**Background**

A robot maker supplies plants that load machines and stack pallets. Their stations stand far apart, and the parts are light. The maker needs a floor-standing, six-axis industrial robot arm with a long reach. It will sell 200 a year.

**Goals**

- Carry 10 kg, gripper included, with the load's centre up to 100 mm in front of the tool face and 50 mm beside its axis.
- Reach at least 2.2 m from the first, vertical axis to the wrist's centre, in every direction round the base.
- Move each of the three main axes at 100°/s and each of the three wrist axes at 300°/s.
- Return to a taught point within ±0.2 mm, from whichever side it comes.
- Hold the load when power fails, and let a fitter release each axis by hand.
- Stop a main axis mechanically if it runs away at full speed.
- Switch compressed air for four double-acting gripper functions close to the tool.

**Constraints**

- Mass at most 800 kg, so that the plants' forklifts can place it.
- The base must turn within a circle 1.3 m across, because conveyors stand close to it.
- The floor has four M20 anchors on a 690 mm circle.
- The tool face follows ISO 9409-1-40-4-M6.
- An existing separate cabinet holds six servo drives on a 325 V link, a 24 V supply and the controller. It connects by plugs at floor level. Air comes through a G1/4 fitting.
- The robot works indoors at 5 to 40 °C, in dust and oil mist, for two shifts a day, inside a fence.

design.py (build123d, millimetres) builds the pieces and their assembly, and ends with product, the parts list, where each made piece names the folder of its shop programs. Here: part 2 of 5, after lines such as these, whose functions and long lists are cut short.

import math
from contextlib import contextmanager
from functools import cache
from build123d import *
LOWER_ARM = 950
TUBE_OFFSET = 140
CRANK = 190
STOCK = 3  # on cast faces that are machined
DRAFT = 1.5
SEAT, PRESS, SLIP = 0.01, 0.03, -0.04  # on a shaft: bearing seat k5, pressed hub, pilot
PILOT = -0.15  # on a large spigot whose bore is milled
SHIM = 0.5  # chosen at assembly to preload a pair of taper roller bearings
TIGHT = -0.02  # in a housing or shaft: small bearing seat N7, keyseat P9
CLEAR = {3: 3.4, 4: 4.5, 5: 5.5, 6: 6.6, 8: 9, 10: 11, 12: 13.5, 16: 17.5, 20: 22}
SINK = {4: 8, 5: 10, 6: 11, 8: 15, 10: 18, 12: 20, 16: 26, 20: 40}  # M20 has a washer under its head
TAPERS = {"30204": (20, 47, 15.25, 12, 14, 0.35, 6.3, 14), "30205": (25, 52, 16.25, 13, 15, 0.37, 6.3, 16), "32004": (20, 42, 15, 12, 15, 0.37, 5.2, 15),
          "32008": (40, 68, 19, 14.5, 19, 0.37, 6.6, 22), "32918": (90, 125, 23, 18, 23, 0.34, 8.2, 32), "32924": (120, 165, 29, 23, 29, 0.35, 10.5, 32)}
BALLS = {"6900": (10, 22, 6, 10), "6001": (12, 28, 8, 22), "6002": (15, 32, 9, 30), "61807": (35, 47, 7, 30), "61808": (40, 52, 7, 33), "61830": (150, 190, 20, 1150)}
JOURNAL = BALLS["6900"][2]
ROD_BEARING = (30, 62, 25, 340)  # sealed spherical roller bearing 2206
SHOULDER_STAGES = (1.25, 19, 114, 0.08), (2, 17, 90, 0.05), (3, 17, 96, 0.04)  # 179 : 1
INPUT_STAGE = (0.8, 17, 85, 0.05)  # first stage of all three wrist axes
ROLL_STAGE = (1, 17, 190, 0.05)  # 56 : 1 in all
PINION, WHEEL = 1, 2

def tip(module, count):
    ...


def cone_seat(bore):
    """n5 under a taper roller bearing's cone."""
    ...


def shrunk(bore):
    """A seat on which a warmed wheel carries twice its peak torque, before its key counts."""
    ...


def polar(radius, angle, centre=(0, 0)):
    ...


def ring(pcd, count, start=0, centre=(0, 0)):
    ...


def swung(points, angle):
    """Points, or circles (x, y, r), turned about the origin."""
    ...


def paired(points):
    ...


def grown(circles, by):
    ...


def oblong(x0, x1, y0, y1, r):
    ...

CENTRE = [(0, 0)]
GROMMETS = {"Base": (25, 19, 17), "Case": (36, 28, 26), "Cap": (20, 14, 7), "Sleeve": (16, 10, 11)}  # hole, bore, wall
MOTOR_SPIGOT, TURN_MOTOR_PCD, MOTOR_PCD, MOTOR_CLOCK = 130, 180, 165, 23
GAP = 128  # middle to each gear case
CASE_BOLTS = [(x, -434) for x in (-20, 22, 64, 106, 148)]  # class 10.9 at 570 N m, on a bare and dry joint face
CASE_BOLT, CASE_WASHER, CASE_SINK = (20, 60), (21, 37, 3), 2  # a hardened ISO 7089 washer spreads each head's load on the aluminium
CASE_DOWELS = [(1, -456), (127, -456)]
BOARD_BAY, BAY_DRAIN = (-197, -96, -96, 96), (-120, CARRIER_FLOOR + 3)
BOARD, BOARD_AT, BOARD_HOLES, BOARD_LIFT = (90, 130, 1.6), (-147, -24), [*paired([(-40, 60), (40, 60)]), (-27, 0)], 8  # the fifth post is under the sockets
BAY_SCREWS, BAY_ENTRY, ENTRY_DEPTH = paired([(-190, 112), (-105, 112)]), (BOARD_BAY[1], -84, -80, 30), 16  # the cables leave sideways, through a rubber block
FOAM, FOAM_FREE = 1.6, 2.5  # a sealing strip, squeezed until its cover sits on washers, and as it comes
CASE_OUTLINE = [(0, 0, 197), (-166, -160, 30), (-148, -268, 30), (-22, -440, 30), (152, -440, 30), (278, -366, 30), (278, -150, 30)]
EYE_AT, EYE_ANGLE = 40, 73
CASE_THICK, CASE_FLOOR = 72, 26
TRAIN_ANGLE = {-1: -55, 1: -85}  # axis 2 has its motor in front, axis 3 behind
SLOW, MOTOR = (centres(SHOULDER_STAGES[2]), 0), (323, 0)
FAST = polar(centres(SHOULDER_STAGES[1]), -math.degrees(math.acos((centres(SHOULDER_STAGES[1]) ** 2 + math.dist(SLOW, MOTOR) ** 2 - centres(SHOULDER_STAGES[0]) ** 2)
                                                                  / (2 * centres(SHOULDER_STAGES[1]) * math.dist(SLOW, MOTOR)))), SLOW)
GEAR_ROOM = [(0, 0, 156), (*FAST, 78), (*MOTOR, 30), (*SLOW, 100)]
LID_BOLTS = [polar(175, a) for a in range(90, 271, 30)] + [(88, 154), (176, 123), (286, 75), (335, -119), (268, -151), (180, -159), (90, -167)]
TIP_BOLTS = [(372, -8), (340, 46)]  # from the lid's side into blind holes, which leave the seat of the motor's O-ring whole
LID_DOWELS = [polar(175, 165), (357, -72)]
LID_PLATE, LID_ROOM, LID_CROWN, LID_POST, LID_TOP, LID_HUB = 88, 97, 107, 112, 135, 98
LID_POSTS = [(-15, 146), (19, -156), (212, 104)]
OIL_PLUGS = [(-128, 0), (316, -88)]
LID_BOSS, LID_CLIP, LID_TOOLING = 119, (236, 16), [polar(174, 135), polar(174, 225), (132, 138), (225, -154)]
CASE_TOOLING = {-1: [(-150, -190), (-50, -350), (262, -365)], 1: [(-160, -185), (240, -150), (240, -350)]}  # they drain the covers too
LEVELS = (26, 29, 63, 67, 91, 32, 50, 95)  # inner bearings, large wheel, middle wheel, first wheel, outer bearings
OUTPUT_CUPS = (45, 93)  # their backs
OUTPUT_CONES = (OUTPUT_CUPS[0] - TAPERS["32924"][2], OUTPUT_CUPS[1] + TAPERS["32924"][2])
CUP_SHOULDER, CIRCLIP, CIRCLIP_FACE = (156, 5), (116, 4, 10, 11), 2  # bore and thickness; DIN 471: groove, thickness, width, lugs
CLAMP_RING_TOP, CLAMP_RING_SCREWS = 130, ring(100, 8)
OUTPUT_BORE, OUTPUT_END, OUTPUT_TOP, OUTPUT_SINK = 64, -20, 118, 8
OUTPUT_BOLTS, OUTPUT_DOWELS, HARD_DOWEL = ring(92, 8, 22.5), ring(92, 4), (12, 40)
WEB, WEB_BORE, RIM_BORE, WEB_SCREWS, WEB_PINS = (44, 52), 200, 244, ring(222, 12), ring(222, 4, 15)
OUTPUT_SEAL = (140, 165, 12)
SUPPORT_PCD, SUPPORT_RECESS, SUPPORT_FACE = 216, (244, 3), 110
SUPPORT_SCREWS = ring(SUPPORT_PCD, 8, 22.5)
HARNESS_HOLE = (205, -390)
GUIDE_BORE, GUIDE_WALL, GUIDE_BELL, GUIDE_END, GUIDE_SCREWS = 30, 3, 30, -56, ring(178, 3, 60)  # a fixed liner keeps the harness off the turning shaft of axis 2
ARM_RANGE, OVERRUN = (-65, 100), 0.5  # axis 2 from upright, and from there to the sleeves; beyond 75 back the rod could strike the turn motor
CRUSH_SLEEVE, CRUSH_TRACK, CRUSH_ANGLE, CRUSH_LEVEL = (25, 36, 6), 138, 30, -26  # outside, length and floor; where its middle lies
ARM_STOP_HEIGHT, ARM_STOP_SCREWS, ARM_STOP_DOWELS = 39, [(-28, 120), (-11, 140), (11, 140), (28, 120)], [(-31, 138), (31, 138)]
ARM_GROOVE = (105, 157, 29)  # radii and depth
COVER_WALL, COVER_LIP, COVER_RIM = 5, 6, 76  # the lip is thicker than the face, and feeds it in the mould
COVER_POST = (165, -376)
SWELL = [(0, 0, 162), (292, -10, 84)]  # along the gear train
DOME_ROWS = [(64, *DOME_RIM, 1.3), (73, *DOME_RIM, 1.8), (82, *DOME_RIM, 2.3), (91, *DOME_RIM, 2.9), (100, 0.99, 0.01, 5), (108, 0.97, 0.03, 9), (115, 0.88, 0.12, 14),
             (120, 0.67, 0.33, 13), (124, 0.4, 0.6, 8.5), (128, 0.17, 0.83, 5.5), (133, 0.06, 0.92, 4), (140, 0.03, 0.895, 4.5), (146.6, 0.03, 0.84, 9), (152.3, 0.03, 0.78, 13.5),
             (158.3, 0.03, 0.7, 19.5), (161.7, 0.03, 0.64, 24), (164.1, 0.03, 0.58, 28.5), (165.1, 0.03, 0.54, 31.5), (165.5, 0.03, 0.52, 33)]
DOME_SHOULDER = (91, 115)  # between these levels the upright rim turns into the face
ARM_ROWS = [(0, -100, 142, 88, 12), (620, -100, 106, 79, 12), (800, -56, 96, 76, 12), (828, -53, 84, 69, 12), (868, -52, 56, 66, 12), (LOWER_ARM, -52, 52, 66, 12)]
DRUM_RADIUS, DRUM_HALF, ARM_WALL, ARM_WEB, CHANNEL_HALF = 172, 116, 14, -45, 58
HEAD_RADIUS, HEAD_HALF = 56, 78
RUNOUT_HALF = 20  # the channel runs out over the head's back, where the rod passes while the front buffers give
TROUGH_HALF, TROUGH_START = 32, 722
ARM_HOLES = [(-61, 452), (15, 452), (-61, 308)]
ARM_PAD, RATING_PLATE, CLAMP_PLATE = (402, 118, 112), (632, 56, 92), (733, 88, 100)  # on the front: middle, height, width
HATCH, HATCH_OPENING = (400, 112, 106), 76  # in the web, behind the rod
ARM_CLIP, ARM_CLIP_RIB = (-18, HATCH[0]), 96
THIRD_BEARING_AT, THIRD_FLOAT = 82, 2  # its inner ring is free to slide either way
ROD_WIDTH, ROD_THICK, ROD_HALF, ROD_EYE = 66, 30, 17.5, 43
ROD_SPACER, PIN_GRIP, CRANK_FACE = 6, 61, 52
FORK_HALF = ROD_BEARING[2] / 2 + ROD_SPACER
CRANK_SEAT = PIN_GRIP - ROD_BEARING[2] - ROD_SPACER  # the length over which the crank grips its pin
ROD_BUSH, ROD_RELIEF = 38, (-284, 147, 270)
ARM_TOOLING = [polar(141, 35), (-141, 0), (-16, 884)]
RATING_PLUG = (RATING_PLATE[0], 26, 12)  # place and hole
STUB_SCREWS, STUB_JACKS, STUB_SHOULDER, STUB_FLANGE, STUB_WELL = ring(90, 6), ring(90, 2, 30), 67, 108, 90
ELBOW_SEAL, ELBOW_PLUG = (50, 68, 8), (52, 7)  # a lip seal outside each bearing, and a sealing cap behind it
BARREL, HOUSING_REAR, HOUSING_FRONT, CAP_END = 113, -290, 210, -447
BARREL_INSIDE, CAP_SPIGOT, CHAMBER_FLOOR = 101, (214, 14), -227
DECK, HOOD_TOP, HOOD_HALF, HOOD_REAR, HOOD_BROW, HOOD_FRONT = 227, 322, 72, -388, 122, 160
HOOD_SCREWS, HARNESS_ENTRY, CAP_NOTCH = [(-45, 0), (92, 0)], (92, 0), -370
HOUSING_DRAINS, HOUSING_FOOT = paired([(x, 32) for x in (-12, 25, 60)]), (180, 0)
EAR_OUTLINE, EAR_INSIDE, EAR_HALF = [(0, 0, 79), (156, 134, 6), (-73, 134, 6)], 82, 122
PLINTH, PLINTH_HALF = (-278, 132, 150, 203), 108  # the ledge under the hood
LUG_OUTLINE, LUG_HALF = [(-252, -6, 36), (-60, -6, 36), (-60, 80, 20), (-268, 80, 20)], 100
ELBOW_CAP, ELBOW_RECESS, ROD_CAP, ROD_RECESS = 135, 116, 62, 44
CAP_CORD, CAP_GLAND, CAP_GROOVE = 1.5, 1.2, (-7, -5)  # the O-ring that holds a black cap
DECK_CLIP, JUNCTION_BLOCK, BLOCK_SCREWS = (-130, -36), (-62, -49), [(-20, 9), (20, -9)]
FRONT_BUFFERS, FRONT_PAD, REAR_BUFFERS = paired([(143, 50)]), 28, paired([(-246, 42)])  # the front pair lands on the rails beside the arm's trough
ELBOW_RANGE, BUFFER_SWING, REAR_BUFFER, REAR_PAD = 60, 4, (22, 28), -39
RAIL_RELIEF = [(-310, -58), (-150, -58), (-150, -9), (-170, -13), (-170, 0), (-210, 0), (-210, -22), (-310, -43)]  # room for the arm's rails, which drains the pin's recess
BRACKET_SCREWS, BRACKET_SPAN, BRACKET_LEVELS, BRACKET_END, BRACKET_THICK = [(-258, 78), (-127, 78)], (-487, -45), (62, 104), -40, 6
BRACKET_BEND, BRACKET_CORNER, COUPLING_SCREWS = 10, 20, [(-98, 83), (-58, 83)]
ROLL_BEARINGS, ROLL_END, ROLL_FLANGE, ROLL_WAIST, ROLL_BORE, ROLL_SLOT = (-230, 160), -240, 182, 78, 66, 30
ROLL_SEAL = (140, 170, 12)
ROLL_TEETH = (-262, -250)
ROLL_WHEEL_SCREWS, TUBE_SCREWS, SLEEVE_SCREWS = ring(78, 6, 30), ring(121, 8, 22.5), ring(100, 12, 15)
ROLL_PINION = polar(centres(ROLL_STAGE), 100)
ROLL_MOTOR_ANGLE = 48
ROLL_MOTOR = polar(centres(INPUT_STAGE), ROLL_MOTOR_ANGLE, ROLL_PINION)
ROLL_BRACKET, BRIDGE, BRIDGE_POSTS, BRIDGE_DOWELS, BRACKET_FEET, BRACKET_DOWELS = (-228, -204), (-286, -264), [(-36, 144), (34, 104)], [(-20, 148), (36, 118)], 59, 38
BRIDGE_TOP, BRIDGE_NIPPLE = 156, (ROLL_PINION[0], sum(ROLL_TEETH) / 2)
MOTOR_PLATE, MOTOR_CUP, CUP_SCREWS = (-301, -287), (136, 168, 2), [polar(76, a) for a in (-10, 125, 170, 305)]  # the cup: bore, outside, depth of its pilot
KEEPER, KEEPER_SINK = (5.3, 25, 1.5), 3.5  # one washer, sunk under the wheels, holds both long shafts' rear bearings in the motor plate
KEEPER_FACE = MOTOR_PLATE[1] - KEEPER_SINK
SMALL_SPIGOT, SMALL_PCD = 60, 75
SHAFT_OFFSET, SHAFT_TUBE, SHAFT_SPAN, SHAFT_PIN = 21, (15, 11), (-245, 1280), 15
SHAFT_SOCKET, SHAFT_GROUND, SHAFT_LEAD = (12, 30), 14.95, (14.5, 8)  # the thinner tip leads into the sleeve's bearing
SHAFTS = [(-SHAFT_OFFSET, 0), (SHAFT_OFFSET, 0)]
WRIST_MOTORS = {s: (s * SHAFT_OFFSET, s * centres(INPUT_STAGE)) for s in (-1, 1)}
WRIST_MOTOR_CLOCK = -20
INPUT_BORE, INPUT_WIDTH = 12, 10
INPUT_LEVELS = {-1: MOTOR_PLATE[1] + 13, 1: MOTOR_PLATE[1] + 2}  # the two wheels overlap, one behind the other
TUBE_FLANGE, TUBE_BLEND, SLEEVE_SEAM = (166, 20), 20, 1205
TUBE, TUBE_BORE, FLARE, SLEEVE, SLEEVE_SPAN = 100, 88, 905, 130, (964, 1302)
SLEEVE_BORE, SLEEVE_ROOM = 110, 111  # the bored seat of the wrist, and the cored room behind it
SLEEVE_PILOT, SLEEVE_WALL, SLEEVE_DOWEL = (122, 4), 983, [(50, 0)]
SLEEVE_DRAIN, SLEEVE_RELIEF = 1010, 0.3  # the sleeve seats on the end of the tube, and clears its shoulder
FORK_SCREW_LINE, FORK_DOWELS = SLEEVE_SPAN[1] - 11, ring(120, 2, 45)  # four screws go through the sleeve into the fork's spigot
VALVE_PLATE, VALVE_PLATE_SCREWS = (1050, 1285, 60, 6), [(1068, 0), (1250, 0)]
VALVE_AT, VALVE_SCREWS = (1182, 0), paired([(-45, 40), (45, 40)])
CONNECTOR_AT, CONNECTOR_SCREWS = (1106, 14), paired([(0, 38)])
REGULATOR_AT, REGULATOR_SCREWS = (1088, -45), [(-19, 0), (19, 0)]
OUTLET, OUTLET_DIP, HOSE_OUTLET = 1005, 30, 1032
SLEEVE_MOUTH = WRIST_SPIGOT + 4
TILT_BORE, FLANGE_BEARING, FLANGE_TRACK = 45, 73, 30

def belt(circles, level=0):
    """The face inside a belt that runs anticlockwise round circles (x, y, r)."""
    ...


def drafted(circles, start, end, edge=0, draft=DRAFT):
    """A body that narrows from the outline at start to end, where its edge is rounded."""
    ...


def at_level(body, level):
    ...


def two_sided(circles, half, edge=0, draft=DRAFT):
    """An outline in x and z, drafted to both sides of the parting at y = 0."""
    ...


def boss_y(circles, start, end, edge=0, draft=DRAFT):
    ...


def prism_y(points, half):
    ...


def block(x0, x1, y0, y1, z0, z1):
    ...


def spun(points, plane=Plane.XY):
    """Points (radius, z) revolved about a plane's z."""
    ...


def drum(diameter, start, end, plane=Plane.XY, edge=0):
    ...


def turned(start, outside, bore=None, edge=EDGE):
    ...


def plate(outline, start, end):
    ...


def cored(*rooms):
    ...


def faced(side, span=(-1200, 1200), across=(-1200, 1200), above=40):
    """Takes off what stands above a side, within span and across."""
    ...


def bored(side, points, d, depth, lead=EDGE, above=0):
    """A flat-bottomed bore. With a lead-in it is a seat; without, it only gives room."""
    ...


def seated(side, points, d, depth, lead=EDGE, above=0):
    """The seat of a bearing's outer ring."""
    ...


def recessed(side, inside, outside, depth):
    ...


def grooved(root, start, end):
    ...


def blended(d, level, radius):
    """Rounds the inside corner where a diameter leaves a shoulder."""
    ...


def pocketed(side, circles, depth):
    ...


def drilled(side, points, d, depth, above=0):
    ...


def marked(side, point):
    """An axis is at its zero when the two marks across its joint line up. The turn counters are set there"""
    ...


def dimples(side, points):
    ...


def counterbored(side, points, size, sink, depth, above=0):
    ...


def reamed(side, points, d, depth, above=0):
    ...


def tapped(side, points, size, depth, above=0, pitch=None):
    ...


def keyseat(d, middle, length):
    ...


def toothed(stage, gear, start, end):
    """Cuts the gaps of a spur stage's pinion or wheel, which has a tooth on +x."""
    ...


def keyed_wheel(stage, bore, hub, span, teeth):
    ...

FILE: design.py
def make_output_wheel():
    stage = SHOULDER_STAGES[2]
    with BuildPart() as part:
        turned(LEVELS[1], [(tip(*stage[::2]), LEVELS[2])], [(RIM_BORE + 2, WEB[0]), (WEB_BORE, WEB[1]), (RIM_BORE, LEVELS[2])])  # the inner bearing lies inside the rim
        drilled(("-Z", WEB[0]), WEB_SCREWS, CLEAR[10], WEB[1] - WEB[0] + 1)
        drilled(("-Z", WEB[0]), WEB_PINS, 10, WEB[1] - WEB[0] + 1)
        toothed(stage, WHEEL, *LEVELS[1:3])
    return part.part


def make_seal_collar():
    with BuildPart() as part:
        turned(CIRCLIP_FACE + SHIM, [(OUTPUT_SEAL[0], OUTPUT_CONES[0])], [(TAPERS["32924"][0], OUTPUT_CONES[0])], edge=1)
    return part.part


def make_clamp_ring():
    """It is drawn home on the shaft's end, and the outer seal runs on it."""
    thick = CLAMP_RING_TOP - OUTPUT_TOP
    with BuildPart() as part:
        turned(OUTPUT_TOP, [(TAPERS["32924"][0] + SLIP, OUTPUT_CONES[1]), (OUTPUT_SEAL[0], CLAMP_RING_TOP)], [(OUTPUT_BORE, CLAMP_RING_TOP)], edge=1)
        counterbored(("+Z", CLAMP_RING_TOP), CLAMP_RING_SCREWS, 6, 6, thick + 1)
        drilled(("+Z", CLAMP_RING_TOP), OUTPUT_BOLTS, SINK[12], thick + 1)
    return part.part


# Stand
def on_board(points, centre=BOARD_AT):
    return [(centre[0] + x, centre[1] + y) for x, y in points]


def make_board_cover():
    with BuildPart() as part:
        with BuildSketch():
            add(belt(oblong(BOARD_BAY[0] - 8.5, BAY_ENTRY[1] + 6, -122, 122, 6)))
            with Locations(*BAY_SCREWS):
                Circle(CLEAR[5] / 2, mode=Mode.SUBTRACT)
        extrude(amount=2)
    return part.part


def make_measuring_board():
    with BuildPart() as part:
        with BuildSketch():
            Rectangle(*BOARD[:2])
            with Locations(*BOARD_HOLES):
                Circle(4.3 / 2, mode=Mode.SUBTRACT)
        extrude(amount=BOARD[2])
    return part.part


def handed(points, hand):
    """Points of the stand as seen on the outside of its right (-1) or left (1) gear case."""
    return [(-hand * p[0], *p[1:]) for p in points][::-hand]


def eye_seat():
    """The face of the eye bolt's pad, which leans with the draft."""
    (x, y), lean = polar(1, EYE_ANGLE), math.tan(math.radians(DRAFT))
    return Plane((*polar(CASE_OUTLINE[0][2] + 1 - (EYE_AT + STOCK) * lean, EYE_ANGLE), EYE_AT), (y, -x, 0), (x, y, lean))


def gear_case(hand):
    train = lambda points: swung(points, TRAIN_ANGLE[hand])
    outline, top, post = handed(CASE_OUTLINE, hand), CASE_THICK + STOCK, handed([COVER_POST], hand)
    boss, tooling = OUTPUT_CUPS[0] + CUP_SHOULDER[1], handed(CASE_TOOLING[hand], hand)
    with BuildPart() as part:
        add([drafted(outline, -STOCK, top), drafted(swung(oblong(180, CASE_OUTLINE[0][2] + 1, -22, 22, 6), EYE_ANGLE), -STOCK, top)])
        add(drafted(train(GEAR_ROOM), top + 1, CASE_FLOOR, 3).cut(drafted([(0, 0, WEB_BORE / 2 - 2)], 20, boss)), mode=Mode.SUBTRACT)
        dry = drafted(grown(outline, -12), top + 1, CASE_FLOOR, 3).cut(drafted(train(grown(GEAR_ROOM, 38)), 20, top + 2), drafted([(*post[0], 14)], 20, top + 2))
        cored(dry, drum(CUP_SHOULDER[0] - 2 * STOCK, -STOCK - 1, boss + 1), *dimples(("-Z", 0), tooling))
        drilled(("+Z", CASE_FLOOR), tooling, CLEAR[6], CASE_FLOOR)
        faced(("-Z", 0))
        bored(("-Z", 0), train(LID_BOLTS), 26, 3, lead=0)
        counterbored(("-Z", 3), train(LID_BOLTS), 10, 13, CASE_THICK - 2)
        bored(("-Z", 0), train([MOTOR]), MOTOR_SPIGOT, 5)
        bored(("-Z", 5), train([MOTOR]), 36, CASE_FLOOR - 4, lead=0)
        tapped(("-Z", 0), train(ring(MOTOR_PCD, 4, 45 + MOTOR_CLOCK, MOTOR)), 10, 18.5)
        reamed(("-Z", 0), handed(CASE_DOWELS, hand), 10, 16)
        bored(("-Z", 0), CENTRE, SUPPORT_RECESS[0] if hand > 0 else OUTPUT_SEAL[1] + 6, SUPPORT_RECESS[1], lead=0)
        seated(("-Z", SUPPORT_RECESS[1]), CENTRE, TAPERS["32924"][1], OUTPUT_CUPS[0] - SUPPORT_RECESS[1])  # cup and seal; in one set-up with the dowels
        bored(("-Z", OUTPUT_CUPS[0]), CENTRE, CUP_SHOULDER[0], CUP_SHOULDER[1] + 1, lead=0)
        if hand > 0:
            tapped(("-Z", SUPPORT_RECESS[1]), SUPPORT_SCREWS, 8, 16)
        else:
            bored(("-Z", 0), [HARNESS_HOLE], GROMMETS["Case"][0], CASE_FLOOR + 4, lead=0)
            tapped(("-Z", 0), ARM_STOP_SCREWS, 10, 19)
            reamed(("-Z", 0), ARM_STOP_DOWELS, HARD_DOWEL[0], HARD_DOWEL[1] / 2)
            marked(("+Y", CASE_OUTLINE[0][2] - 0.3), (0, 8))
        faced(("+Z", CASE_THICK))
        for shaft, size in ((SLOW, "30205"), (FAST, "30204")):
            seated(("+Z", CASE_FLOOR), train([shaft]), *TAPERS[size][1:3])
        counterbored(("+Z", CASE_FLOOR), handed(CASE_BOLTS, hand), CASE_BOLT[0], CASE_SINK, CASE_FLOOR + 1, above=1)
        reamed(("+Z", CASE_THICK), train(LID_DOWELS), 10, 15)
        tapped(("+Z", CASE_THICK), train(TIP_BOLTS), 10, 23)
        tapped(("+Z", CASE_THICK), post, 6, 13)
        tapped(eye_seat(), CENTRE, 12, 28)
    return part.part


def make_right_gear_case():
    return gear_case(-1)


def make_left_gear_case():
    return gear_case(1)


def make_gear_lid():
    under, shoulder = CASE_THICK - STOCK, OUTPUT_CUPS[1] - CUP_SHOULDER[1]
    room = [(0, 0, 86), (*SLOW, 98), (*FAST, 35), (*SLOW, 98)]
    with BuildPart() as part:
        add(drafted(grown(GEAR_ROOM, 30), under, LID_PLATE, 3))
        add(drafted(grown(room, 11), LID_PLATE - 2, LID_CROWN, 6))
        add(drafted([(0, 0, LID_HUB)], LID_PLATE, LID_TOP + STOCK))
        add([drafted([(*SLOW, 44)], LID_PLATE, LID_BOSS, 5), drafted([(*FAST, 39)], LID_PLATE, 116, 4), drafted([(*LID_CLIP, 11)], LID_PLATE, LID_BOSS + 1)])
        add([drafted([(*p, 9)], LID_PLATE - 4, LID_POST + 1) for p in LID_POSTS])
        cored(drafted(room, under - 1, shoulder, 3), drafted(grown(room[1:3], -1), under - 1, LID_ROOM, 3), drum(CUP_SHOULDER[0] - 2 * STOCK, under, LID_TOP + STOCK + 1),
              *dimples(("-Z", CASE_THICK), LID_TOOLING))
        drilled(("+Z", LID_PLATE), LID_TOOLING, CLEAR[6], LID_PLATE - CASE_THICK)
        faced(("-Z", CASE_THICK))
        for shaft, size in ((SLOW, "30205"), (FAST, "30204")):
            seated(("-Z", LID_ROOM), [shaft], TAPERS[size][1], LEVELS[7] + TAPERS[size][2] + SHIM - LID_ROOM)
        tapped(("-Z", CASE_THICK), LID_BOLTS, 10, LID_PLATE - CASE_THICK + 3)
        reamed(("-Z", CASE_THICK), LID_DOWELS, 10, LID_PLATE - CASE_THICK + 1)
        faced(("+Z", LID_TOP))
        seated(("+Z", LID_TOP), CENTRE, TAPERS["32924"][1], LID_TOP - OUTPUT_CUPS[1])  # cup and seal; set up from the dowels' holes
        bored(("+Z", OUTPUT_CUPS[1]), CENTRE, CUP_SHOULDER[0], CUP_SHOULDER[1] + 1, lead=0)
        bored(("+Z", LID_POST + 1), LID_POSTS, 20, 1, lead=0)
        tapped(("+Z", LID_POST), LID_POSTS, 6, 14)
        counterbored(("+Z", LID_PLATE), TIP_BOLTS, 10, 1, LID_PLATE - CASE_THICK + 1)
        tapped(("+Z", LID_TOP), GUIDE_SCREWS, 4, 9)
        bored(("+Z", LID_BOSS + 1), [LID_CLIP], 24, 1, lead=0)
        tapped(("+Z", LID_BOSS), [LID_CLIP], 6, 12)
        bored(("+Z", LID_PLATE), OIL_PLUGS, 24, 1, lead=0)
        tapped(("+Z", LID_PLATE - 1), OIL_PLUGS, 16, LID_PLATE - CASE_THICK + 2, pitch=1.5)
    return part.part


def make_harness_guide():
    inner, top = GUIDE_BORE / 2, LID_TOP + GUIDE_WALL
    with BuildPart() as part:
        with BuildSketch(Plane.XZ) as section:
            Polygon((inner, GUIDE_END), (inner + GUIDE_WALL, GUIDE_END), (inner + GUIDE_WALL, LID_TOP), (LID_HUB - 3, LID_TOP), (LID_HUB - 3, top), (inner, top), align=None)
            fillet(section.vertices().sort_by_distance((inner + GUIDE_WALL, LID_TOP, 0))[0], GUIDE_BELL - GUIDE_WALL)
            fillet(section.vertices().sort_by_distance((inner, top, 0))[0], GUIDE_BELL)
            fillet(section.vertices().group_by(Axis.Y)[0], 1.4)
        revolve(axis=Axis.Z)
        counterbored(("+Z", top), GUIDE_SCREWS, 4, GUIDE_WALL / 2, GUIDE_WALL + 1)
    return part.part


def crush_seat(way):
    """An end face of the arm's stop, in the frame of its case."""
    foot, along = swung([(-way * CRUSH_SLEEVE[1] / 2, CRUSH_TRACK), (way, 0)], -way * CRUSH_ANGLE)
    return Plane((*foot, CRUSH_LEVEL), (0, 0, 1), (*along, 0))


def make_arm_stop():
    inner, outer, corner = ARM_GROOVE[0] + 3, ARM_GROOVE[1] - 3, 2
    back, lean = CRUSH_SLEEVE[1] / 2 + corner, math.radians(CRUSH_ANGLE)
    low = (inner + corner - back * math.sin(lean)) / math.cos(lean)
    half = [*swung([(-back, low, corner), (-back, outer - 2 * corner + 1, corner)], -CRUSH_ANGLE), (*polar(outer - corner, 82), corner)]
    with BuildPart() as part:
        plate(belt(half + handed(half, 1)), -ARM_STOP_HEIGHT, 0)
        counterbored(("-Z", -ARM_STOP_HEIGHT), ARM_STOP_SCREWS, 10, 11, ARM_STOP_HEIGHT + 1)
        reamed(("+Z", 0), ARM_STOP_DOWELS, HARD_DOWEL[0], HARD_DOWEL[1] / 2 + 0.5)
        for way in (-1, 1):
            tapped(crush_seat(way), CENTRE, 6, 12)
    return part.part


def make_crush_sleeve():
    outside, length, floor = CRUSH_SLEEVE
    with BuildPart() as part:
        turned(0, [(outside, length)])
        counterbored(("+Z", length), CENTRE, 6, length - floor, length + 1)
    return part.part


def cover_screws(hand):
    return swung(LID_POSTS, TRAIN_ANGLE[hand]) + handed([COVER_POST], hand)


def dome_contour(hand, case, swell, inset):
    """An outline between the case's and the swell's: in each direction it has its share of the reach of both."""
    outlines = handed(CASE_OUTLINE, hand), swung(SWELL, TRAIN_ANGLE[hand])
    pairs = [tuple(max(circles, key=lambda c: c[0] * u + c[1] * v + c[2]) for circles in outlines) for u, v in ring(2, 360, 90)]
    return grown([[case * a + swell * b for a, b in zip(*pair)] for pair in dict.fromkeys(pairs)], -inset)

def cover_form(hand, wall):
    """The domed cover's outside, or its inside one wall further in, with a dimple at each screw."""
    seat, reach = LID_POST + COVER_WALL - wall, 8 + wall / 2
    hollows = [spun([(0, seat), (reach, seat), (reach + 60 * math.tan(math.radians(25)), seat + 60), (0, seat + 60)], Plane((*p, 0))) for p in cover_screws(hand)]
    contours = []
    for level, *shares, inset in DOME_ROWS:
        flat = min(1, max(0, level - DOME_SHOULDER[0]) / (DOME_SHOULDER[1] - DOME_SHOULDER[0]))  # the wall is taken sideways at the rim, and mostly downward under the face
        contours.append(belt(dome_contour(hand, *shares, inset + wall * (COVER_LIP / COVER_WALL - 0.9 * flat ** 2)), level - wall * flat).outer_wire())
    return Solid.make_loft(contours).cut(*hollows, drum(1200, 0, COVER_RIM - STOCK - wall))


def domed_cover(hand):
    with BuildPart() as part:
        add(cover_form(hand, 0))
        cored(cover_form(hand, COVER_WALL))
        faced(("-Z", COVER_RIM))
        drilled(("+Z", LID_POST + COVER_WALL), cover_screws(hand), 7, COVER_WALL + 2)
    return part.part


def make_right_domed_cover():
    return domed_cover(-1)


def make_left_domed_cover():
    return domed_cover(1)


def make_support_ring():
    """It has play in its recess, and finds its centre in the arm's bearing. Its screws are then tightened through two holes in the arm's cheek."""
    (bore, _, width, _), end = BALLS["61830"], GAP + SUPPORT_RECESS[1]
    with BuildPart() as part:
        turned(THIRD_BEARING_AT - THIRD_FLOAT, [(bore + SLIP, THIRD_BEARING_AT + width + THIRD_FLOAT), (161, SUPPORT_FACE), (SUPPORT_RECESS[0] - 1, end)], [(126, end - 7), (156, end)], edge=1)
        drilled(("-Z", SUPPORT_FACE), SUPPORT_SCREWS, CLEAR[8], end - SUPPORT_FACE + 1)
    return part.part


# Lower arm, crank and rod
def arm_section(z, rear, front, half, radius):
    lean = half * math.tan(math.radians(DRAFT))
    face = Face(Wire.make_polygon([(front, 0, z), (front - lean, half, z), (rear + lean, half, z), (rear, 0, z), (rear + lean, -half, z), (front - lean, -half, z)]))
    return face.fillet_2d(radius, [v for v in face.vertices() if v.Y]).outer_wire()


def arm_front():
    """The plane of the pads on the arm's front; its x runs up the arm."""
    up = Vector(ARM_ROWS[1][2] - ARM_ROWS[0][2], 0, ARM_ROWS[1][0]).normalized()
    return Plane((ARM_ROWS[0][2] + 3, 0, 0), up, (up.Z, 0, -up.X))


def arm_web():
    """The plane of the hatch; its x runs up the arm."""
    return Plane((ARM_WEB, 0, 0), (0, 0, 1), (-1, 0, 0))


def plate_screws(size):
    middle, height, width = size
    return paired([(middle + way * (height / 2 - 9), width / 2 - 9) for way in ((1,) if size == CLAMP_PLATE else (-1, 1))])


def arm_groove():
    """Its two ends meet the crush sleeves of axis 2 squarely."""
    inner, outer, depth = ARM_GROOVE
    ends = [swung([(-way * CRUSH_SLEEVE[1] / 2, r) for r in (90, 180)[::way]], angle + way * (OVERRUN + CRUSH_ANGLE)) for way, angle in zip((-1, 1), ARM_RANGE)]
    groove = spun([(inner, DRUM_HALF - depth), (outer, DRUM_HALF - depth), (outer, GAP), (inner, GAP)], Plane.XZ)
    return groove.cut(prism_y([*ends[0], *ends[1], (0, -260)], GAP + 1))


def at_elbow(points, lift):
    """Points (x, z) of the rear housing as the lower arm has them, with the upper arm raised."""
    return [(x, z + LOWER_ARM) for x, z in swung(points, lift)]


def buffer_ledges():
    """They meet the rear buffers squarely, and the rod passes between them."""
    x, z = REAR_BUFFERS[0][0], REAR_PAD - REAR_BUFFER[1]
    lip, root = at_elbow([(x - 15, z), (x + 40, z)], ELBOW_RANGE + OVERRUN)
    outline = [lip, (root[0], lip[1] - 45), root]
    return prism_y(outline, CHANNEL_HALF + 1).cut(prism_y(outline, ROD_HALF + 8)).solids()


def make_lower_arm():
    across, front = Plane.XZ, arm_front()
    head = [(0, LOWER_ARM)]
    with BuildPart() as part:
        add(Solid.make_loft([arm_section(*row) for row in ARM_ROWS], ruled=True))
        add(two_sided([(0, 0, DRUM_RADIUS + 2)], DRUM_HALF + STOCK, 10))
        add(two_sided([(0, LOWER_ARM, HEAD_RADIUS)], HEAD_HALF + STOCK))
        for middle, height, width in (ARM_PAD, RATING_PLATE, CLAMP_PLATE):  # pads
            corners = [front.from_local_coords((middle + u * (height / 2 - 1), 0, v)) for u, v in ((-1, -8), (-1, -1), (1, -1), (1, -8))]
            add(two_sided([(p.X, p.Z, 4) for p in corners], width / 2 + 2))
        box = Solid.make_loft([arm_section(z, ARM_WEB + 12, x - ARM_WALL, half - ARM_WALL, 8) for z, _, x, half, _ in ARM_ROWS[:3]], ruled=True)
        bay = drum(2 * (DRUM_RADIUS - ARM_WALL), -92, 76, across, 8).cut(drum(SUPPORT_PCD + 20, -100, -76, across))
        channel = prism_y([(0, 0), (-30, -180), (-180, -180), (-180, 180), (-110, 260), (-110, 862), (ARM_WEB, 862), (ARM_WEB, 225), (0, 170)], CHANNEL_HALF)
        runout = block(-110, ARM_WEB, -RUNOUT_HALF, RUNOUT_HALF, ARM_ROWS[3][0], LOWER_ARM + HEAD_RADIUS)
        trough = Solid.extrude(belt(oblong(-TROUGH_HALF, TROUGH_HALF, TROUGH_START, 885, 24)), (0, 0, 100)).moved(Plane.YZ.offset(12).location)
        pads = block(ARM_PAD[0] - 70, CLAMP_PLATE[0] + 60, -70, 70, 0, 10).moved(front.location)  # a core leaves them flat
        elbow = across.shift_origin((0, 0, LOWER_ARM))
        skull = drum(84, -35, 35, elbow, 5).split(Plane.YZ.offset(ARM_WEB + 12))
        neck = block(ARM_WEB + 12, 0, -35, 35, 790, LOWER_ARM).fuse(skull, drum(ELBOW_PLUG[0] - 2 * STOCK, -90, 90, elbow))
        (x, z), = at_elbow([(-CRANK, 0)], ELBOW_RANGE + BUFFER_SWING)
        dent, bulge = [drum(2 * (ROD_EYE + wall), -ROD_HALF - 2 - wall, ROD_HALF + 2 + wall, across.shift_origin((x, 0, z))) for wall in (2, 13)]  # room for the rod's eye
        half = HATCH_OPENING / 2
        opening = Solid.extrude(belt(oblong(HATCH[0] - half, HATCH[0] + half, -half, half, 12), 1), (0, 0, -25)).moved(arm_web().location)
        cored(box.cut(block(ARM_CLIP_RIB, ARM_ROWS[0][2], -90, 90, HATCH[0] - 10, HATCH[0] + 10), bulge), opening,  # across from the hatch, a rib for the harness's clip
              bay, channel.cut(*buffer_ledges()), runout, dent, trough, pads, neck.cut(bulge), drum(OUTPUT_BORE - 6, 0, DRUM_HALF + 4, across), drum(174, -DRUM_HALF - STOCK - 1, 0, across),
              arm_groove(), *dimples(("+Y", DRUM_HALF), ARM_TOOLING[:2]))
        for side in (("-Y", -DRUM_HALF), ("+Y", DRUM_HALF)):
            drilled(side, ARM_TOOLING, CLEAR[6], 84)
            faced(side)
        marked(("+Z", DRUM_RADIUS - 0.7), (0, 14 - DRUM_HALF))
        marked(("-Y", -ARM_ROWS[4][3] - 0.4), (0, LOWER_ARM - 88))
        end = GAP + OUTPUT_END
        bored(("-Y", -DRUM_HALF), CENTRE, cone_seat(TAPERS["32924"][0]) - SLIP / 2, DRUM_HALF - end)
        bored(("-Y", -end), CENTRE, OUTPUT_BORE, 33, lead=0)
        tapped(("-Y", -end), OUTPUT_BOLTS, 12, 36)
        reamed(("-Y", -end), OUTPUT_DOWELS, HARD_DOWEL[0], HARD_DOWEL[1] / 2 + 1)
        for hole in ARM_HOLES:  # for the user's equipment
            tapped(("-Y", -82), [hole], 12, 28 if hole[0] < ARM_WEB else 20, above=3)
        bored(("+Y", DRUM_HALF), CENTRE, 254, 15, lead=0)
        seated(("+Y", DRUM_HALF - 15), CENTRE, BALLS["61830"][1], DRUM_HALF - 15 - THIRD_BEARING_AT)
        bored(("+Y", THIRD_BEARING_AT), CENTRE, 180, 7, lead=0)
        drilled(("+Y", DRUM_HALF - 15), ring(SUPPORT_PCD, 2), 10, 26)  # for a key
        cup = STUB_SHOULDER - TAPERS["32008"][2]
        for way, name in ((-1, "-Y"), (1, "+Y")):
            faced((name, way * HEAD_HALF), across=(LOWER_ARM - 70, LOWER_ARM + 70), above=STOCK + 1)
            seated((name, way * HEAD_HALF), head, TAPERS["32008"][1], HEAD_HALF - cup)
            bored((name, way * cup), head, 58, 4, lead=0)
            bored((name, way * (cup - 4)), head, ELBOW_PLUG[0], 10)
        tapped(front, plate_screws(CLAMP_PLATE), 4, 9.5)
        tapped(arm_web(), plate_screws(HATCH), 4, 16)
        drilled(front, [RATING_PLUG[:2]], RATING_PLUG[2], ARM_WALL + 7)
        tapped(("-X", ARM_CLIP_RIB), [ARM_CLIP], 6, 13)
    return part.part


def arm_plate(size, holes, d):
    middle, height, width = size
    with BuildPart() as part:
        with BuildSketch():
            with Locations((middle, 0)):
                RectangleRounded(height, width, 7)
            with Locations(*holes):
                Circle(d / 2, mode=Mode.SUBTRACT)
        extrude(amount=2)
    return part.part


def make_hatch():
    return arm_plate(HATCH, plate_screws(HATCH), CLEAR[4])


def make_rating_plate():
    return arm_plate(RATING_PLATE, [RATING_PLUG[:2]], RATING_PLUG[2] + 0.6)


def make_clamp_plate():
    """It closes the lower end of the trough, and keeps the conduit in it."""
    return arm_plate(CLAMP_PLATE, plate_screws(CLAMP_PLATE), CLEAR[4])


def make_crank():
    end, pin = GAP + OUTPUT_END, [(-CRANK, 0)]
    with BuildPart() as part:
        add(boss_y([(0, 0, 62), (-CRANK, 0, 40)], FORK_HALF - STOCK, CRANK_FACE, 5))
        add(boss_y([(0, 0, 60)], 40, end + 6 + STOCK))
        cored(drum(44, -end - 10, STOCK + 1 - FORK_HALF, Plane.XZ))
        faced(("-Y", FORK_HALF))
        faced(("+Y", end + 6))
        recessed(("+Y", end + 6), OUTPUT_BORE + SLIP, 124, 6)  # pilot in the output shaft
        tapped(("+Y", end), OUTPUT_BOLTS, 12, 34)
        reamed(("+Y", end), OUTPUT_DOWELS, HARD_DOWEL[0], HARD_DOWEL[1] / 2 + 1)
        bored(("+Y", CRANK_FACE), pin, ROD_RECESS, CRANK_FACE - FORK_HALF - CRANK_SEAT, lead=0)
        bored(("+Y", FORK_HALF + CRANK_SEAT), pin, ROD_BEARING[0], CRANK_SEAT + 0.5)
    return part.part


def make_rod():
    eyes = [(0, 0), (0, LOWER_ARM)]
    with BuildPart() as part:
        add(two_sided([(*p, ROD_WIDTH / 2) for p in eyes], ROD_THICK / 2, 5))
        add(two_sided([ROD_RELIEF], ROD_THICK, draft=-DRAFT), mode=Mode.SUBTRACT)
        add([two_sided([(*p, ROD_EYE)], ROD_HALF + STOCK) for p in eyes])
        faced(("-Y", -ROD_HALF))
        faced(("+Y", ROD_HALF))
        seated(("-Y", -ROD_HALF), eyes, ROD_BEARING[1], ROD_HALF + ROD_BEARING[2] / 2)
        bored(("-Y", ROD_BEARING[2] / 2), eyes, 55, 6, lead=0)
    return part.part


def headed_pin(*seat):
    with BuildPart() as part:
        turned(-6, [(40, 0), *seat, (ROD_BEARING[0] + SLIP / 2, PIN_GRIP - 0.5)])
        tapped(("+Z", PIN_GRIP - 0.5), CENTRE, 8, 20)
    return part.part


def make_rod_pin():
    return headed_pin()


def make_crank_pin():
    """The crank carries it on one side only, so it is pressed in up to its head"""
    return headed_pin((shrunk(ROD_BEARING[0]), CRANK_SEAT))


def make_rod_spacer():
    with BuildPart() as part:
        turned(0, [(ROD_BUSH, ROD_SPACER)], [(ROD_BEARING[0] + 0.2, ROD_SPACER)])
    return part.part


def make_rod_bush():
    """Pressed in from outside until it meets the bearing, so that the rod's eye enters the fork with 1 mm to each side."""
    with BuildPart() as part:
        turned(ROD_BEARING[2] / 2, [(ROD_BUSH + PRESS, PIN_GRIP / 2)], [(ROD_BEARING[0], PIN_GRIP / 2)])
    return part.part


def make_cover_washer():
    with BuildPart() as part:
        turned(0, [(40, 5)], [(CLEAR[8], 5)])
    return part.part


def make_elbow_stub():
    bore, _, width = TAPERS["32008"][:3]
    with BuildPart() as part:
        turned(STUB_SHOULDER - width, [(cone_seat(bore), STUB_SHOULDER + SHIM), (ELBOW_SEAL[0], EAR_INSIDE - 2), (70 + 2 * SLIP, STUB_FLANGE), (108, STUB_FLANGE + 10)],
               [(0, STUB_WELL), (54, STUB_FLANGE + 10)], edge=1)
        drilled(("+Z", STUB_FLANGE + 10), STUB_SCREWS, CLEAR[8], 11)
        tapped(("+Z", STUB_FLANGE + 10), STUB_JACKS, 8, 13)
        tapped(("+Z", STUB_WELL), CENTRE, 6, 7)
        drilled(("-Z", STUB_SHOULDER - width), CENTRE, 4, STUB_WELL - STUB_SHOULDER + width - 7)  # grease goes in behind the bearing, and out under the seal's lip
    return part.part


def cap(outside, skirt, height, depth):
    """A lid with a bevelled crown and a skirt."""
    turned(-depth, [(skirt, 0), (outside, height - 2), (outside, height, outside - 6)], [(round(skirt) - 6, height - 4), (0, height)])


def black_cap(outside, recess, height):
    """Acetal shrinks away from aluminium in the cold, so an O-ring grips for it."""
    with BuildPart() as part:
        cap(outside, recess - 0.4, height, 10)
        grooved(recess - 2 * CAP_GLAND, *CAP_GROOVE)
    return part.part


def make_elbow_cap():
    return black_cap(ELBOW_CAP, ELBOW_RECESS, 10)


def make_rod_cap():
    return black_cap(ROD_CAP, ROD_RECESS, 5)


def make_tilt_cap():
    with BuildPart() as part:
        cap(52, TILT_BORE + 0.1, 5, 6)
    return part.part


# Rear housing
TUBE_AXIS = Plane((0, 0, TUBE_OFFSET), (0, 1, 0), (1, 0, 0))


def elbow_pocket(wall):
    """Room for the lower arm's head and the rod's eye through their whole swing."""
    swing = prism_y([(-237 - 2 * wall, -58), (-28 - wall, 62 + wall), (128 + wall, 62 + wall), (166 + wall, 20), (100, -90), (-100, -90)], EAR_INSIDE + wall)
    slot = Solid.extrude(belt([(-CRANK, 0, ROD_EYE + 5 + wall), (-CRANK - 104, -60, 38 + wall), (-CRANK + 104, -60, 38 + wall)], -22 - wall), (0, 0, 44 + 2 * wall)).rotate(Axis.X, 90)
    return swing, slot


def make_rear_housing():
    rear, front, pin = HOUSING_REAR - CAP_SPIGOT[1], HOUSING_FRONT, [(-CRANK, 0)]
    axis, bearing = [(0, TUBE_OFFSET)], TAPERS["32918"]
    bevel = lambda way: Solid.extrude(Face(Wire.make_polygon([(-100, way * y, z) for y, z in ((EAR_HALF + 6, 83), (EAR_HALF + 6, 150), (EAR_HALF - 14, 150))])), (300, 0, 0))
    with BuildPart() as part:
        barrel = spun([(0, rear - 6), (BARREL, rear - STOCK), (BARREL, front), (0, front + 3)], TUBE_AXIS)
        add(barrel.fillet(12, barrel.edges().filter_by(GeomType.CIRCLE).sort_by(Axis.X)[-1:]))
        add(two_sided(EAR_OUTLINE, EAR_HALF + STOCK).cut(bevel(-1), bevel(1)))
        add(two_sided(LUG_OUTLINE, LUG_HALF, 10))
        add(two_sided(oblong(*PLINTH, 10), PLINTH_HALF, 5))
        add([boss_y([(*p, 12)], -80, -EAR_HALF - STOCK) for p in BRACKET_SCREWS])
        pads = [drum(34, FRONT_PAD - STOCK, 66, Plane((*p, 0))) for p in FRONT_BUFFERS]
        add(pads)
        swing, slot = elbow_pocket(0)
        room = drum(2 * BARREL_INSIDE, -192, 124, TUBE_AXIS, 8).fuse(block(-162, -50, -86, 86, -20, 100)).cut(*elbow_pocket(12), block(-200, 200, -120, 120, DECK - 18, 300))
        lugs = [body for way in (-1, 1) for body in (boss_y(oblong(-276, CHAMBER_FLOOR, -18, 100, 12), way * 86, way * 34), boss_y([(*pin[0], 19)], way * (LUG_HALF + 1), way * 36))]
        cored(swing.cut(*pads), slot.cut(*[drum(50, *span, Plane.XZ.shift_origin((-CRANK, 0, 0))) for span in ((-30, STOCK - FORK_HALF), (FORK_HALF - STOCK, 30))]),
              drafted(oblong(-25, 74, -45, 45, 14), TUBE_OFFSET + BARREL + 1, DECK - 19), drum(48, 60, 76, Plane((*HARNESS_ENTRY, 0))),  # the harness rises into the hood
              block(rear - 7, HOOD_FRONT - 2, -BARREL, BARREL, DECK + STOCK, HOOD_TOP), drum(62, -EAR_HALF - 4, EAR_HALF + 4, Plane.XZ),
              *[drum(ELBOW_RECESS - 8, *sorted((way * (STUB_FLANGE + STOCK), way * (EAR_HALF + 4))), Plane.XZ) for way in (-1, 1)],
              *prism_y(RAIL_RELIEF, EAR_INSIDE).cut(prism_y(RAIL_RELIEF, CHANNEL_HALF - 2.5)).solids(),
              room, *lugs, drum(106, rear, front, TUBE_AXIS), drum(2 * BARREL_INSIDE, rear - 7, CHAMBER_FLOOR, TUBE_AXIS), drum(ROLL_SEAL[1] - 2 * STOCK, ROLL_BEARINGS[1], front + 4, TUBE_AXIS))
        drilled(("-Z", 62), HOUSING_DRAINS, CLEAR[6], 13)
        for way, name in ((-1, "-Y"), (1, "+Y")):
            faced((name, way * EAR_HALF))
            bored((name, way * EAR_HALF), CENTRE, ELBOW_RECESS, EAR_HALF - STUB_FLANGE)
            bored((name, way * STUB_FLANGE), CENTRE, 70, STUB_FLANGE - EAR_INSIDE + 1)
            tapped((name, way * STUB_FLANGE), STUB_SCREWS, 8, 18)
            bored((name, way * LUG_HALF), pin, ROD_RECESS, LUG_HALF - PIN_GRIP / 2)
            tapped((name, way * CAP_SPIGOT[0] / 2), [(HOUSING_REAR - CAP_SPIGOT[1] / 2, TUBE_OFFSET)], 4, 8, above=7)
        tapped(("-Y", -EAR_HALF), BRACKET_SCREWS, 8, 19)
        bored(("+Y", PIN_GRIP / 2), pin, ROD_BUSH, 16)
        bored(("-Y", -PIN_GRIP / 2), pin, ROD_BUSH, 16)
        faced(("+Z", DECK), (-400, HOOD_FRONT + 1))
        tapped(("+Z", DECK), HOOD_SCREWS + paired([(sum(ROLL_BRACKET) / 2, BRACKET_FEET)]) + [DECK_CLIP], 6, 13)
        tapped(("+Z", DECK), on_board(BLOCK_SCREWS, JUNCTION_BLOCK), 4, 9)
        reamed(("+Z", DECK), paired([(sum(ROLL_BRACKET) / 2, BRACKET_DOWELS)]), 5, 8)
        faced(("-X", rear))
        recessed(Plane(TUBE_AXIS.offset(rear).origin, (0, 1, 0), (-1, 0, 0)), CAP_SPIGOT[0] - 0.3, 2 * BARREL + 30, CAP_SPIGOT[1])
        seated(("-X", CHAMBER_FLOOR), axis, bearing[1], ROLL_BEARINGS[0] + bearing[2] - CHAMBER_FLOOR)
        bored(("+X", front), axis, ROLL_SEAL[1], front - ROLL_BEARINGS[1] + 2, above=3)
        seated(("+X", ROLL_BEARINGS[1] - 2), axis, bearing[1], bearing[2] - 2)
        pocketed(("-Z", -26), oblong(-CRANK - 36, -CRANK + 36, -FORK_HALF, FORK_HALF, 11), 52)  # room for the rod's eye
        bored(("-Z", TUBE_OFFSET - BARREL), [HOUSING_FOOT], 30, 1, lead=0, above=1)  # where the casting stood on the mill
        bored(("-Z", FRONT_PAD - STOCK), FRONT_BUFFERS, 37, STOCK, lead=0, above=1)
        tapped(("-Z", FRONT_PAD), FRONT_BUFFERS, 6, 13)
        bored(("-Z", REAR_PAD - 2), REAR_BUFFERS, 24, 2, lead=0, above=2)
        tapped(("-Z", REAR_PAD), REAR_BUFFERS, 6, 13)
        marked(("-Y", -EAR_HALF), (0, -ELBOW_CAP / 2 - 4))
        marked(("+X", front + 0.5), (-ROLL_SEAL[1] / 2 - 8, TUBE_OFFSET))
    return part.part


def hood_form(wall):
    rim = belt(grown(oblong(HOOD_REAR, HOOD_FRONT, -HOOD_HALF, HOOD_HALF, 28), -wall), DECK - STOCK)
    roof = belt(grown(oblong(HOOD_REAR + 6, HOOD_BROW, -HOOD_HALF, HOOD_HALF, 28), -wall - 3), HOOD_TOP - wall)
    body = Solid.make_loft([rim.outer_wire(), roof.outer_wire()], ruled=True)
    return body.fillet(20 - wall, at_level(body, HOOD_TOP - wall))


def cap_form(gap=0):
    return drafted([(0, 0, BARREL + 2 + gap)], HOUSING_REAR + STOCK, CAP_END, 34, draft=1.2)


def cap_crown(gap):
    """The round of the rear cap behind its notch, over which the hood's tail is shaped."""
    return cap_form(gap).moved(TUBE_AXIS.location).cut(block(CAP_NOTCH + max(gap, 0), 0, -150, 150, 0, HOOD_TOP))


def make_hood():
    with BuildPart() as part:
        add(hood_form(0))
        cored(hood_form(5).cut(*[drafted([(*p, 12)], HOOD_TOP, DECK - 10) for p in HOOD_SCREWS]), cap_crown(FOAM))
        faced(("-Z", DECK + FOAM))
        drilled(("-Z", DECK + FOAM), HOOD_SCREWS, CLEAR[6], 45)
        counterbored(("+Z", HOOD_TOP), HOOD_SCREWS, 6, 16, 52)
    return part.part


def make_rear_cap():
    mouth = HOUSING_REAR + STOCK
    with BuildPart() as part:
        add(cap_form())
        cored(drafted([(0, 0, BARREL - 8)], mouth + 1, CAP_END + 7, 27, draft=0.5), block(-BARREL, BARREL, DECK - TUBE_OFFSET, BARREL + 5, CAP_NOTCH, mouth + 1))
        faced(("+Z", HOUSING_REAR))
        bored(("+Z", HOUSING_REAR), CENTRE, CAP_SPIGOT[0], CAP_SPIGOT[1] + 1)
        drilled(("-Z", CAP_END), CENTRE, GROMMETS["Cap"][0], 8)  # way of the air hose
        drilled(("-Y", -BARREL - 2), [(0, HOUSING_REAR - 22)], 5, 12)  # drain
        for side in (("-X", -BARREL - 2), ("+X", BARREL + 2)):
            counterbored(side, [(0, HOUSING_REAR - CAP_SPIGOT[1] / 2)], 4, 4, 10)
    return part.part


def make_hose_bracket():
    (rear, front), (low, high), t = BRACKET_SPAN, BRACKET_LEVELS, BRACKET_THICK
    with BuildPart() as part:
        with BuildSketch(Plane.XY.offset(low)) as section:
            Polygon((front, -EAR_HALF - t), (front, -EAR_HALF), (rear + t, -EAR_HALF), (rear + t, BRACKET_END), (rear, BRACKET_END), (rear, -EAR_HALF - t), align=None)
            fillet(section.vertices().sort_by_distance((rear, -EAR_HALF - t, 0))[0], BRACKET_BEND + t)
            fillet(section.vertices().sort_by_distance((rear + t, -EAR_HALF, 0))[0], BRACKET_BEND)
        extrude(amount=high - low)
        chamfer(part.edges().filter_by(Axis.Y).sort_by_distance((front, -EAR_HALF, low))[0], BRACKET_CORNER)
        drilled(("-Y", -EAR_HALF - t), BRACKET_SCREWS, CLEAR[8], t + 1)
        drilled(("-X", rear), COUPLING_SCREWS, CLEAR[6], t + 1)
    return part.part


# Axis 4 and the tube
def make_roll_shaft():
    seat = TAPERS["32918"][0]
    with BuildPart() as part:
        turned(ROLL_END, [(seat + SLIP, ROLL_BEARINGS[0]), (seat + SEAT, ROLL_BEARINGS[0] + 26), (seat + SEAT, ROLL_BEARINGS[0] + 46, ROLL_WAIST), (ROLL_WAIST, ROLL_BEARINGS[1] - 36),
                          (ROLL_WAIST, ROLL_BEARINGS[1] - 26, cone_seat(seat)), (cone_seat(seat), ROLL_BEARINGS[1]), (102, ROLL_FLANGE - 12), (ROLL_SEAL[0], ROLL_FLANGE)],
               [(ROLL_BORE, ROLL_FLANGE - 6), (TUBE, ROLL_FLANGE)], edge=1)
        drilled(("+Z", ROLL_FLANGE), TUBE_SCREWS, CLEAR[8], 13)
        tapped(("-Z", ROLL_END), ROLL_WHEEL_SCREWS, 6, 17)
        pocketed(Plane((0, ROLL_WAIST / 2 + 0.5, ROLL_SLOT), (0, 0, 1), (0, 1, 0)), oblong(-32, 32, -12, 12, 11), 10)  # the valve's hose and cable enter here
    return part.part


def make_roll_wheel():
    with BuildPart() as part:
        turned(ROLL_TEETH[0], [(tip(*ROLL_STAGE[::2]), ROLL_TEETH[1]), (102, ROLL_BEARINGS[0] - SHIM)], [(ROLL_BORE, ROLL_END), (TAPERS["32918"][0], ROLL_BEARINGS[0] - SHIM)])
        bored(("-Z", ROLL_TEETH[0]), CENTRE, *MOTOR_CUP[1:])
        counterbored(("-Z", ROLL_TEETH[0]), ROLL_WHEEL_SCREWS, 6, 7, ROLL_END - ROLL_TEETH[0] + 1)
        tapped(("-Z", ROLL_TEETH[0] + MOTOR_CUP[2]), CUP_SCREWS, 6, 12)
        toothed(ROLL_STAGE, WHEEL, *ROLL_TEETH)
    return part.part


def make_roll_pinion():
    low, high = ROLL_TEETH[0] - 1, ROLL_TEETH[1] + 1
    with BuildPart() as part:
        turned(BRIDGE[1] - JOURNAL, [(10 + SEAT, BRIDGE[1]), (12, low), (tip(*ROLL_STAGE[:2]), high), (14, ROLL_BRACKET[0] - INPUT_WIDTH - 1),
                               (INPUT_BORE + PRESS, ROLL_BRACKET[0]), (10 + SEAT, ROLL_BRACKET[0] + JOURNAL)], edge=0.3)
        keyseat(INPUT_BORE, ROLL_BRACKET[0] - 5.5, 10)
        toothed(ROLL_STAGE, PINION, low, high)
    return part.part


def make_input_wheel():
    return keyed_wheel(INPUT_STAGE, INPUT_BORE, 0, (0, INPUT_WIDTH), (0, INPUT_WIDTH))


def small_seat(side, points, depth=JOURNAL):
    """A blind seat for a 6900 bearing, with room behind its inner ring."""
    (sign, _), level = side
    bored(side, points, BALLS["6900"][1] + TIGHT / 2, depth, lead=0.3)
    bored((side[0], level - float(sign + "1") * depth), points, 18, 0.5, lead=0)


def small_motor_seat(side, centre, thick, angle=0):
    (sign, _), level = side
    bored(side, [centre], SMALL_SPIGOT, 3)
    drilled((side[0], level - float(sign + "3")), [centre], 18, thick - 2)
    tapped(side, ring(SMALL_PCD, 4, 45 + angle, centre), 5, min(thick + 2, 16))


def make_roll_bracket():
    low, (back, face) = DECK - TUBE_OFFSET, ROLL_BRACKET
    with BuildSketch() as outline:
        Polygon((-65, low), (65, low), (65, low + 14), (47, low + 14), (47, low + 28), (53, low + 38), (53, low + 62), (22, low + 88.5), (-8, low + 88.5), (-46, low + 66),
                (-46, low + 14), (-65, low + 14), align=None)
        fillet([v for v in outline.vertices() if abs(v.X) < 60], 6)
    with BuildPart() as part:
        plate(outline.sketch.face(), back, face)
        small_motor_seat(("+Z", face), ROLL_MOTOR, face - back, ROLL_MOTOR_ANGLE)
        small_seat(("-Z", back), [ROLL_PINION])
        tapped(("-Z", back), BRIDGE_POSTS, 6, 16)
        reamed(("-Z", back), BRIDGE_DOWELS, 5, 8)
        reamed(("-Y", low), [(way * BRACKET_DOWELS, (back + face) / 2) for way in (-1, 1)], 5, 8.5)
        drilled(("-Y", low), [(way * BRACKET_FEET, (back + face) / 2) for way in (-1, 1)], CLEAR[6], 15)
    return part.part


def make_roll_bridge():
    """Carries the roll pinion's outer bearing, and closes the gears of axis 4 in with their grease."""
    low, face = DECK - TUBE_OFFSET + 0.2, ROLL_BRACKET[0]
    with BuildSketch() as outline:
        Polygon((-58, low), (58, low), (58, 110), (16, BRIDGE_TOP), (-41, BRIDGE_TOP), (-58, 108), align=None)
        fillet(outline.vertices(), 3)
    with BuildPart() as part:
        plate(outline.sketch.face(), BRIDGE[0], face)
        pocketed(("+Z", face), [(*ROLL_PINION, tip(*INPUT_STAGE[::2]) / 2 + 1.7), (*ROLL_MOTOR, 11)], 15)
        pocketed(("+Z", face), [(-38, 81, 9), (38, 81, 9), (*ROLL_PINION, 13)], face - BRIDGE[1])
        small_seat(("+Z", BRIDGE[1]), [ROLL_PINION])
        drilled(("+Z", face), BRIDGE_POSTS, CLEAR[6], face - BRIDGE[0] + 1)
        reamed(("+Z", face), BRIDGE_DOWELS, 5, 8.5)
        tapped(("+Y", BRIDGE_TOP), [BRIDGE_NIPPLE], 6, 7)
        drilled(("+Y", BRIDGE_TOP), [BRIDGE_NIPPLE], 5, 44)
    return part.part

def make_motor_plate():
    """A cup, centred in the roll wheel, that houses the first stages of axes 5 and 6. Its rim closes the roll wheel's chamber."""
    thick, (bore, outside, pilot) = MOTOR_PLATE[1] - MOTOR_PLATE[0], MOTOR_CUP
    end = ROLL_TEETH[0] + pilot
    with BuildPart() as part:
        turned(MOTOR_PLATE[0], [(2 * BARREL_INSIDE - 4, MOTOR_PLATE[1]), (outside + PILOT, end)], [(0, MOTOR_PLATE[1]), (bore, end)])
        small_seat(("+Z", MOTOR_PLATE[1]), SHAFTS, KEEPER_SINK + JOURNAL)
        bored(("+Z", MOTOR_PLATE[1]), CENTRE, KEEPER[1] + 1, KEEPER_SINK, lead=0)
        drilled(("+Z", end), CUP_SCREWS, CLEAR[6], end - MOTOR_PLATE[0] + 1)
        for centre in WRIST_MOTORS.values():
            small_motor_seat(("-Z", MOTOR_PLATE[0]), centre, thick, WRIST_MOTOR_CLOCK)
        tapped(("-Z", MOTOR_PLATE[0]), CENTRE, 5, thick)
    return part.part


def make_long_tube():
    end = SLEEVE_SPAN[0] + SLEEVE_PILOT[1]
    with BuildPart() as part:
        turned(ROLL_FLANGE - 5, [(TUBE + PILOT, ROLL_FLANGE), (TUBE_FLANGE[0], ROLL_FLANGE + TUBE_FLANGE[1]), (TUBE, FLARE), (TUBE, SLEEVE_SPAN[0] - 8, SLEEVE), (SLEEVE, SLEEVE_SPAN[0]),
                                 (SLEEVE_PILOT[0] + PILOT, end)], [(TUBE_BORE, end)])
        blended(TUBE, ROLL_FLANGE + TUBE_FLANGE[1], TUBE_BLEND)
        tapped(("-Z", ROLL_FLANGE), TUBE_SCREWS, 8, 15)
        tapped(("+Z", end), SLEEVE_SCREWS, 5, 12)
        reamed(("+Z", end), SLEEVE_DOWEL, 5, 8)
        marked(("-X", -TUBE / 2), (0, HOUSING_FRONT + 24))
    return part.part


def outlet_seat():
    x, y = polar(1, 180 + OUTLET_DIP)
    return Plane((x * SLEEVE / 2, y * SLEEVE / 2, OUTLET), (0, 0, 1), (x, y, 0))


def sides_round(axes, radius):
    return [(sign + axis, float(sign + "1") * radius) for axis in axes for sign in "+-"]


def make_sleeve():
    start, end = SLEEVE_SPAN
    wall, top = start + SLEEVE_PILOT[1], SLEEVE / 2
    with BuildPart() as part:
        turned(start + SLEEVE_RELIEF, [(SLEEVE, end)], [(SLEEVE_PILOT[0], wall), (0, SLEEVE_WALL), (SLEEVE_ROOM, end - SLEEVE_MOUTH), (SLEEVE_BORE, end)])
        grooved(SLEEVE - 2, SLEEVE_SEAM, SLEEVE_SEAM + 2)
        drilled(("-Z", wall), SLEEVE_SCREWS, CLEAR[5], SLEEVE_WALL - wall + 1)
        seated(("-Z", wall), SHAFTS, *BALLS["6002"][1:3])
        bored(("-Z", wall + 9), SHAFTS, 26, SLEEVE_WALL - wall - 8, lead=0)
        drilled(("-Z", wall), [(0, 27)], 22, SLEEVE_WALL - wall + 1)  # way of the valve's hose and cable
        reamed(("-Z", wall), SLEEVE_DOWEL, 5, 8.5)
        for side in sides_round("XY", top):
            counterbored(side, [(0, FORK_SCREW_LINE)], 6, 6, top - SLEEVE_BORE / 2 + 1)
        reamed(("+Z", end), FORK_DOWELS, 5, 8.5)
        bored(("-Y", -top), [(0, SLEEVE_DRAIN)], 18, 1, lead=0)
        tapped(("-Y", 1 - top), [(0, SLEEVE_DRAIN)], 6, 12)
        drilled(outlet_seat(), CENTRE, GROMMETS["Sleeve"][0], 12)
        drilled(("+Y", top), [(0, HOSE_OUTLET)], GROMMETS["Sleeve"][0], 12)
        bored(("+Y", top), [(0, x) for x, _ in VALVE_PLATE_SCREWS], 16, 1, lead=0)
        tapped(("+Y", top - 1), [(0, x) for x, _ in VALVE_PLATE_SCREWS], 6, 12)
    return part.part


def make_valve_plate():
    rear, front, half, thick = VALVE_PLATE
    with BuildPart() as part:
        with BuildSketch():
            add(belt(oblong(rear, front, -half, half, 5)))
            with Locations(*VALVE_PLATE_SCREWS):
                Circle(CLEAR[6] / 2, mode=Mode.SUBTRACT)
        extrude(amount=thick)
        tapped(("+Z", thick), on_board(VALVE_SCREWS, VALVE_AT) + on_board(CONNECTOR_SCREWS, CONNECTOR_AT) + on_board(REGULATOR_SCREWS, REGULATOR_AT), 4, thick + 2)
    return part.part


def make_drive_shaft():
    start, end = SHAFT_SPAN
    with BuildPart() as part:
        with BuildSketch(Plane.XY.offset(start)):
            Circle(SHAFT_GROUND / 2)
            Circle(SHAFT_TUBE[1] / 2, mode=Mode.SUBTRACT)
        extrude(amount=end - start)
        for side in (("-Z", start), ("+Z", end)):
            reamed(side, CENTRE, SHAFT_SOCKET[0], SHAFT_SOCKET[1] + 2)
        drilled(("+X", SHAFT_TUBE[0] / 2), [(0, start + SHAFT_PIN)], 3, SHAFT_TUBE[0] + 1)
        for way in (-1, 1):  # an open slot takes the front stub's pin, so the wrist pulls off by itself
            pocketed(Plane((way * SHAFT_TUBE[0] / 2, 0, end), (0, 0, 1), (way, 0, 0)), [(-SHAFT_PIN - 1, 0, 2.02), (3, 0, 2.02)], 2.5)
            pocketed(Plane((way * SHAFT_TUBE[0] / 2, 0, end), (0, 0, 1), (way, 0, 0)), [(-7, 0, 2), (3, 0, 4)], 3.5)  # its mouth is flared
        grooved(SHAFT_LEAD[0], end - SHAFT_LEAD[1], end)
    return part.part


def make_rear_stub():
    face = KEEPER_FACE
    with BuildPart() as part:
        turned(face - JOURNAL, [(10 + SEAT, face), (INPUT_BORE + PRESS, INPUT_LEVELS[-1] + INPUT_WIDTH), (13.4, SHAFT_SPAN[0]), (SHAFT_SOCKET[0] + SLIP, SHAFT_SPAN[0] + SHAFT_SOCKET[1])], edge=0.3)
        keyseat(INPUT_BORE, (sum(INPUT_LEVELS.values()) + INPUT_WIDTH) / 2, 21)
        drilled(("+X", 6), [(0, SHAFT_SPAN[0] + SHAFT_PIN)], 3, 13)
    return part.part
